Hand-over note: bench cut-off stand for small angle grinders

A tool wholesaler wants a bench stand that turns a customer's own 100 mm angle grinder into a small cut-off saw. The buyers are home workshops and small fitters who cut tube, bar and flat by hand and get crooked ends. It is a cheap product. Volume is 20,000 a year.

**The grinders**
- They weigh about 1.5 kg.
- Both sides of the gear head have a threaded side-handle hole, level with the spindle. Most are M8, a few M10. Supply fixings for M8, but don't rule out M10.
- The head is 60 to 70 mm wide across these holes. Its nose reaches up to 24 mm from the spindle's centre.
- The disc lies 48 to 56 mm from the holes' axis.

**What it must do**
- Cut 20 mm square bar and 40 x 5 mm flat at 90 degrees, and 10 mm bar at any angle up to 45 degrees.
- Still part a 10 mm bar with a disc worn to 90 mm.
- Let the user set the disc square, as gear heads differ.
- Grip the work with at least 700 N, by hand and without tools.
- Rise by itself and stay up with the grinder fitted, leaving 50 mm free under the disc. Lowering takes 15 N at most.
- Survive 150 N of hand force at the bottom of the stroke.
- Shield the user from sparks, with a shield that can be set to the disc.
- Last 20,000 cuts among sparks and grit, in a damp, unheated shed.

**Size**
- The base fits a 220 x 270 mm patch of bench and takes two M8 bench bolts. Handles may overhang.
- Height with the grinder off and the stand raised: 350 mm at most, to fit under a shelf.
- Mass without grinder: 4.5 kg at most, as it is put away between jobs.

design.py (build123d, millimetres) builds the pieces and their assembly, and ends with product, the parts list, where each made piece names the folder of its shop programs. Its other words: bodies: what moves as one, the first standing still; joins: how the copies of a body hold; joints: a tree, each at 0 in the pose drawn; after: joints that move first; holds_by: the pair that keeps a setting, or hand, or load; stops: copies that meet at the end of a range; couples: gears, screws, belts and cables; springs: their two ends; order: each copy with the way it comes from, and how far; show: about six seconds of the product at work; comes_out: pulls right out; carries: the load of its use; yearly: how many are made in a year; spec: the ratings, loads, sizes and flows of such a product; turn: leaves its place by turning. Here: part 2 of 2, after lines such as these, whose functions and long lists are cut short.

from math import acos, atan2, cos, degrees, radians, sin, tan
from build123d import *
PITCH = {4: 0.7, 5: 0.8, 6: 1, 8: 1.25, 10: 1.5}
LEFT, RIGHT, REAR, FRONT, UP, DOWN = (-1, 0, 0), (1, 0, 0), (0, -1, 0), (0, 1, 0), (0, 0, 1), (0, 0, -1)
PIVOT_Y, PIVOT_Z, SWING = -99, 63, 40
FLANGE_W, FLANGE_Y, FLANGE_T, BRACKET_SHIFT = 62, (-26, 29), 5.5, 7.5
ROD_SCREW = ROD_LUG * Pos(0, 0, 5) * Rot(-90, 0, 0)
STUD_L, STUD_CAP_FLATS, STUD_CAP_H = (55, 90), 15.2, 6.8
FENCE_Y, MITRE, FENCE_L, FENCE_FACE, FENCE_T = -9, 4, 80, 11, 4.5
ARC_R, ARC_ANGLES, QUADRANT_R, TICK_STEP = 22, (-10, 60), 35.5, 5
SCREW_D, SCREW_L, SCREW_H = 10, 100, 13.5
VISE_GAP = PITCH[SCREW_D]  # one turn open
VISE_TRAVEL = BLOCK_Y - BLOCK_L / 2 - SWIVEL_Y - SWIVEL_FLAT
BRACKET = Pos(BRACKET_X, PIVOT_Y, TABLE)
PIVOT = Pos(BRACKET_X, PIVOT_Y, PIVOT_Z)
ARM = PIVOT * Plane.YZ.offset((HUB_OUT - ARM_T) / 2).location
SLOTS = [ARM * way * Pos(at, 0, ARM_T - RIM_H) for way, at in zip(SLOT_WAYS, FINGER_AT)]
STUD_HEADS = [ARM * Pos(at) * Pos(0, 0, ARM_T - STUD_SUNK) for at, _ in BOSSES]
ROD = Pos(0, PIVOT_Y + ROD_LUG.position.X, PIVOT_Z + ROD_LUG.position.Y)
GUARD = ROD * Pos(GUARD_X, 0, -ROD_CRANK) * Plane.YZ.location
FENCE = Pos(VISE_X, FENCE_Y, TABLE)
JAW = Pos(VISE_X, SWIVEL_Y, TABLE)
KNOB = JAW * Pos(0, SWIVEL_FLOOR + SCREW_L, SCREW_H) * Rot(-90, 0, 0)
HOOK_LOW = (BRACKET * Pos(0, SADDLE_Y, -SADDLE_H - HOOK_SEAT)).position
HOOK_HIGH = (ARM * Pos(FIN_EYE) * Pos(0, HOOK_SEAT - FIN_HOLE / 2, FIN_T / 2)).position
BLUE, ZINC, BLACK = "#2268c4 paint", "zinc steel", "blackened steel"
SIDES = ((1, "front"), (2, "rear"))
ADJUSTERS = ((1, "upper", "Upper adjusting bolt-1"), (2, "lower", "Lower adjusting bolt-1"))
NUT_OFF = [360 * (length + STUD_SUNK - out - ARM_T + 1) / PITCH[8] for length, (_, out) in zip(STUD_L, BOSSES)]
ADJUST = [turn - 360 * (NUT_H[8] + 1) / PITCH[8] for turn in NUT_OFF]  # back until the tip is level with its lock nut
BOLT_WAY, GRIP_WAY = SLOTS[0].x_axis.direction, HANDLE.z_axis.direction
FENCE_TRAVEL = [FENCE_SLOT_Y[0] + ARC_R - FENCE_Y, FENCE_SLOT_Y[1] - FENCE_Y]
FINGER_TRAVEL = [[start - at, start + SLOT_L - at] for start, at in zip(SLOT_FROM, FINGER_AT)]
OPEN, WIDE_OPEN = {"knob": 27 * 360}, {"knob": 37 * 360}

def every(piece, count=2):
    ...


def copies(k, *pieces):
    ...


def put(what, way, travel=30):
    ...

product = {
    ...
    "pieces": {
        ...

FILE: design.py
        "Handle": {"folder": "handle", "material": "PA6-GF30", "finish": "black plastic"},
        "Stud cap": {"folder": "stud_cap", "material": "PA6", "finish": "black plastic"},
        "Spacer": {"folder": "spacer", "material": "PA6", "finish": "black plastic"},
        "Pivot cap": {"folder": "pivot_cap", "material": "PA6-GF30", "finish": "black plastic"},
        "Pivot pin": {"folder": "pivot_pin", "material": "cold-heading steel C10C", "finish": ZINC},

        "Spring": {"folder": "spring", "material": "spring steel", "finish": ZINC},  # zinc-coated wire
        "Guard rod": {"folder": "guard_rod", "material": "steel C45", "finish": ZINC},  # cold drawn
        "Guard": {"folder": "guard", "material": "mild steel S235", "finish": "black paint"},
        "Guard sleeve": {"folder": "guard_sleeve", "material": "mild steel S235", "finish": "black paint"},
        "Foot": {"bought": "FOOT 12x3"},
        "Bracket washer": {"bought": "ISO7089 M6", "finish": ZINC},
        "Bracket screw": {"bought": "ISO4017 M6x16", "finish": ZINC},  # a spanner reaches under the hub
        "Cap washer": {"bought": "ISO7089 M5", "finish": ZINC},
        "Cap bolt": {"bought": "ISO4017 M5x20", "finish": ZINC},  # with a locking patch on the thread
        "Finger washer": {"bought": "ISO7089 M6", "finish": ZINC},
        "Finger screw": {"bought": "ISO4762 M6x16", "finish": ZINC},
        "Grinder washer": {"bought": "ISO7089 M8", "finish": ZINC},
        "Grinder bolt": {"bought": "ISO4017 M8x16", "finish": ZINC},
        "Grinder nut": {"bought": "ISO4032 M8", "finish": ZINC},
        **{f"{level.title()} adjusting bolt": {"bought": f"ISO4017 M8x{STUD_L[k - 1]}", "finish": ZINC} for k, level, _ in ADJUSTERS},
        "Lock nut": {"bought": "ISO4032 M8", "finish": ZINC},
        "Handle bolt": {"bought": "ISO4017 M8x25", "finish": ZINC},
        "Handle nut": {"bought": "ISO4035 M8", "finish": ZINC},
        "Rod screw": {"bought": "ISO4762 M4x14", "finish": ZINC},  # with a locking patch on the thread
        "Inner guard nut": {"bought": "ISO4032 M5", "finish": ZINC},
        "Outer guard nut": {"bought": "ISO7040 M5", "finish": ZINC},
        "Fence washer": {"bought": "ISO7089 M6", "finish": ZINC},
        "Fence screw": {"bought": "ISO4762 M6x20", "finish": ZINC},
        "Square nut": {"bought": "square nut DIN 557 M6", "finish": ZINC, "material": "steel", "grams": 3, "threads": [
            {"male": False, "d": 6, "pitch": 1, "from": [0, 0, 0], "to": [0, 0, 5]}]},
        "Jaw washer": {"bought": "washer NF E 25-513 M, 5.3 x 12 x 1", "finish": ZINC, "material": "steel", "grams": 0.7},
        "Jaw screw": {"bought": "ISO4762 M5x12", "finish": ZINC},  # with a locking patch on the thread
        "Spring pin": {"bought": "slotted spring pin ISO 8752 2.5 x 12", "finish": BLACK, "material": "spring steel", "grams": 0.3},
        "Block screw": {"bought": "ISO4762 M6x16", "finish": ZINC},
    },
    "bodies": {
        "frame": ["Base-1"],
        "bracket": ["Bracket-1", "Pivot pin-1", *every("Pivot cap"), *every("Cap washer", 4), *every("Cap bolt", 4)],
        "arm": ["Arm-1", "Handle-1", "Handle bolt-1", "Handle nut-1"],
        "rod screw": ["Rod screw-1"],
        **{f"{side} finger": copies(k, "Finger", "Finger washer", "Finger screw", "Spacer", "Grinder washer", "Grinder bolt", "Grinder nut")
           for k, side in SIDES},
        **{f"{level} bolt": [bolt, f"Stud cap-{k}"] for k, level, bolt in ADJUSTERS},
        **{f"{level} nut": [f"Lock nut-{k}"] for k, level, _ in ADJUSTERS},
        "guard": copies(1, "Guard rod", "Inner guard nut", "Outer guard nut"),
        "hood": ["Guard-1", "Guard sleeve-1"],
        "fence clamp": every("Fence screw") + every("Fence washer") + every("Square nut"),
        "fence": ["Fence-1"],
        "swivel": ["Swivel-1", "Spring pin-1"],
        "jaw": ["Jaw-1", "Jaw washer-1", "Jaw screw-1"],
        "vise screw": ["Vise screw-1", "Knob-1"],
    },
    "joins": [
        *([foot, "Base-1", "glue"] for foot in every("Foot", 4)),  # self-adhesive; the base's weight bears on them through the sockets' floors
        ["Handle-1", "Handle bolt-1", "overmould"],
        ["Knob-1", "Vise screw-1", "overmould"],
        *([f"Stud cap-{k}", bolt, "snap"] for k, _, bolt in ADJUSTERS),
        ["Spring pin-1", "Swivel-1", "press"],
        ["Guard sleeve-1", "Guard-1", "weld"],  # MIG, along the sleeve
    ],
    "joints": [
        {"name": "centring", "type": "slide", "on": "frame", "moves": "bracket", "at": BRACKET.position, "axis": RIGHT,
         "range": [-BRACKET_SHIFT, BRACKET_SHIFT], "holds_by": ["Bracket washer-1", "Bracket-1"]},
        {"name": "chop", "type": "hinge", "on": "bracket", "moves": "arm", "at": PIVOT.position, "axis": LEFT, "range": [0, SWING]},
        *({"name": f"{side} finger", "type": "slide", "on": "arm", "moves": f"{side} finger", "at": SLOTS[k - 1].position,
           "axis": SLOTS[k - 1].x_axis.direction, "range": FINGER_TRAVEL[k - 1], "holds_by": [f"Finger washer-{k}", "Arm-1"]} for k, side in SIDES),
        *({"name": f"{level} bolt", "type": "screw", "on": "arm", "moves": f"{level} bolt", "at": STUD_HEADS[k - 1].position, "axis": RIGHT,
           "pitch": PITCH[8], "range": [0, ADJUST[k - 1]], "after": {f"{level} nut": ADJUST[k - 1]}, "holds_by": [f"Lock nut-{k}", "Arm-1"]}
          for k, level, _ in ADJUSTERS),
        *({"name": f"{level} nut", "type": "screw", "on": f"{level} bolt", "moves": f"{level} nut", "at": STUD_HEADS[k - 1].position, "axis": LEFT,
           "pitch": PITCH[8], "range": [0, NUT_OFF[k - 1]], "comes_out": True} for k, level, _ in ADJUSTERS),
        {"name": "rod screw", "type": "screw", "on": "arm", "moves": "rod screw", "at": (ARM * ROD_SCREW).position,
         "axis": (ARM * ROD_SCREW).z_axis.direction, "pitch": PITCH[4], "range": [0, 20 * 360], "comes_out": True},
        {"name": "guard", "type": "turn-slide", "on": "arm", "moves": "guard", "at": ROD.position, "axis": LEFT,
         "range": {"slide": [-5, 70], "turn": [-207, 57]}, "comes_out": True, "after": {"rod screw": 360},
         "holds_by": ["Rod screw-1", "Guard rod-1"]},
        {"name": "hood", "type": "hinge", "on": "guard", "moves": "hood", "at": GUARD.position, "axis": RIGHT, "range": [-54, 190],
         "holds_by": ["Outer guard nut-1", "Guard sleeve-1"]},
        {"name": "vise", "type": "slide", "on": "frame", "moves": "swivel", "at": JAW.position, "axis": FRONT, "range": [-VISE_GAP, VISE_TRAVEL]},
        {"name": "knob", "type": "hinge", "on": "swivel", "moves": "vise screw", "at": KNOB.position, "axis": FRONT,
         "range": [-360 * VISE_GAP / PITCH[SCREW_D], 360 * VISE_TRAVEL / PITCH[SCREW_D]]},
        {"name": "jaw", "type": "hinge", "on": "swivel", "moves": "jaw", "at": JAW.position, "axis": UP, "range": [-102, 94], "after": OPEN},
        {"name": "fence", "type": "slide", "on": "frame", "moves": "fence clamp", "at": FENCE.position, "axis": FRONT,
         "range": FENCE_TRAVEL, "after": OPEN, "holds_by": ["Square nut-1", "Base-1"]},
        {"name": "mitre", "type": "hinge", "on": "fence clamp", "moves": "fence", "at": FENCE.position, "axis": UP,
         "range": [angle - MITRE for angle in ARC_ANGLES], "after": WIDE_OPEN, "holds_by": ["Fence washer-2", "Fence-1"]},
    ],
    "couples": [{"follows": "vise", "drive": "knob", "ratio": PITCH[SCREW_D] / 360, "between": ["Nut block-1", "Vise screw-1"]}],
    "stops": [
        *({"joint": "centring", "at": i * BRACKET_SHIFT, "between": ["Bracket screw-1", "Bracket-1"]} for i in (-1, 1)),
        *({"joint": "chop", "at": angle, "between": ["Arm-1", "Bracket-1"]} for angle in (0, SWING)),
        *({"joint": f"{side} finger", "at": end, "between": [f"Finger screw-{k}", "Arm-1"]} for k, side in SIDES for end in FINGER_TRAVEL[k - 1]),
        {"joint": "vise", "at": -VISE_GAP, "between": ["Jaw-1", "Fence-1"]},
        {"joint": "vise", "at": VISE_TRAVEL, "between": ["Swivel-1", "Nut block-1"]},
        {"joint": "fence", "at": FENCE_TRAVEL[0], "between": ["Fence screw-2", "Base-1"]},
        {"joint": "fence", "at": FENCE_TRAVEL[1], "between": ["Fence screw-1", "Base-1"]},
        *({"joint": "mitre", "at": angle - MITRE, "between": ["Fence screw-2", "Fence-1"]} for angle in ARC_ANGLES),
    ],

    "springs": [{"copy": "Spring-1", "from": ["bracket", HOOK_LOW], "to": ["arm", HOOK_HIGH]}],
    "order": [
        {"put": ["Base-1"]},
        put(every("Foot", 4), DOWN),
        {"group": "vise", "steps": [
            {"put": ["Vise screw-1"]}, put(["Knob-1"], FRONT), put(["Nut block-1"], REAR, 100), put(["Swivel-1"], REAR),
            put(["Spring pin-1"], DOWN), put(["Jaw-1"], DOWN), put(["Jaw washer-1"], UP), put(["Jaw screw-1"], UP)]},
        put(["@vise"], UP), put(every("Block screw"), UP),
        put(["Fence-1"], UP), put(every("Fence washer"), UP), put(every("Square nut"), DOWN), put(every("Fence screw"), UP),
        put(["Bracket-1"], UP), put(every("Bracket washer"), UP), put(every("Bracket screw"), UP),
        {"group": "arm", "steps": [{"put": ["Arm-1"]}, put(["Pivot pin-1"], RIGHT, 60)]},
        put(["@arm"], UP), put(every("Pivot cap"), UP), put(every("Cap washer", 4), UP), put(every("Cap bolt", 4), UP),
        put(["Spring-1"], REAR),
        put(every("Finger"), LEFT), put(every("Finger washer"), RIGHT), put(every("Finger screw"), RIGHT),
        put(every("Spacer"), BOLT_WAY, 10), put(every("Grinder washer"), BOLT_WAY, 10),
        put(every("Grinder bolt"), BOLT_WAY, 22), put(every("Grinder nut"), -BOLT_WAY, 14),
        *({"group": level, "steps": [{"put": [bolt]}, put([f"Stud cap-{k}"], RIGHT)]} for k, level, bolt in ADJUSTERS),
        put(["@upper"], RIGHT, 60), put(["@lower"], RIGHT, 95), put(every("Lock nut"), LEFT, 55),
        {"group": "handle", "steps": [{"put": ["Handle bolt-1"]}, put(["Handle-1"], GRIP_WAY), put(["Handle nut-1"], -GRIP_WAY)]},
        put(["@handle"], GRIP_WAY),
        {"group": "hood", "steps": [{"put": ["Guard-1"]}, put(["Guard sleeve-1"], REAR)]},
        put(["Guard rod-1"], LEFT, 75), put(["Rod screw-1"], (ARM * ROD_SCREW).z_axis.direction, 16),
        put(["Inner guard nut-1"], LEFT, 50), put(["@hood"], LEFT, 45), put(["Outer guard nut-1"], LEFT),
    ],
    "show": [
        {"move": {"rod screw": 360}, "seconds": 0.4},
        {"move": {"knob": 12 * 360, "guard.slide": 14}, "seconds": 1.5},
        {"move": {"knob": 9 * 360, "rod screw": 0}, "seconds": 0.7},
        {"move": {"chop": SWING}, "seconds": 1.8},
        {"move": {"chop": 0}, "seconds": 1},
        {"move": {"rod screw": 360}, "seconds": 0.4},
        {"move": {"knob": 0, "guard.slide": 0}, "seconds": 1.2},
        {"move": {"rod screw": 0}, "seconds": 0.4},
    ],
    "carries": [{"on": every("Finger"), "newtons": 15}],  # the grinder
    "spec": {"grams": 3400, "work": [{"drive": "knob", "by": "hand", "out": "vise", "travel": 55, "newtons": 800}],
             "loads": [{"joint": "chop", "newtons": 150}]},  # a hand's full force against the lower stop
}
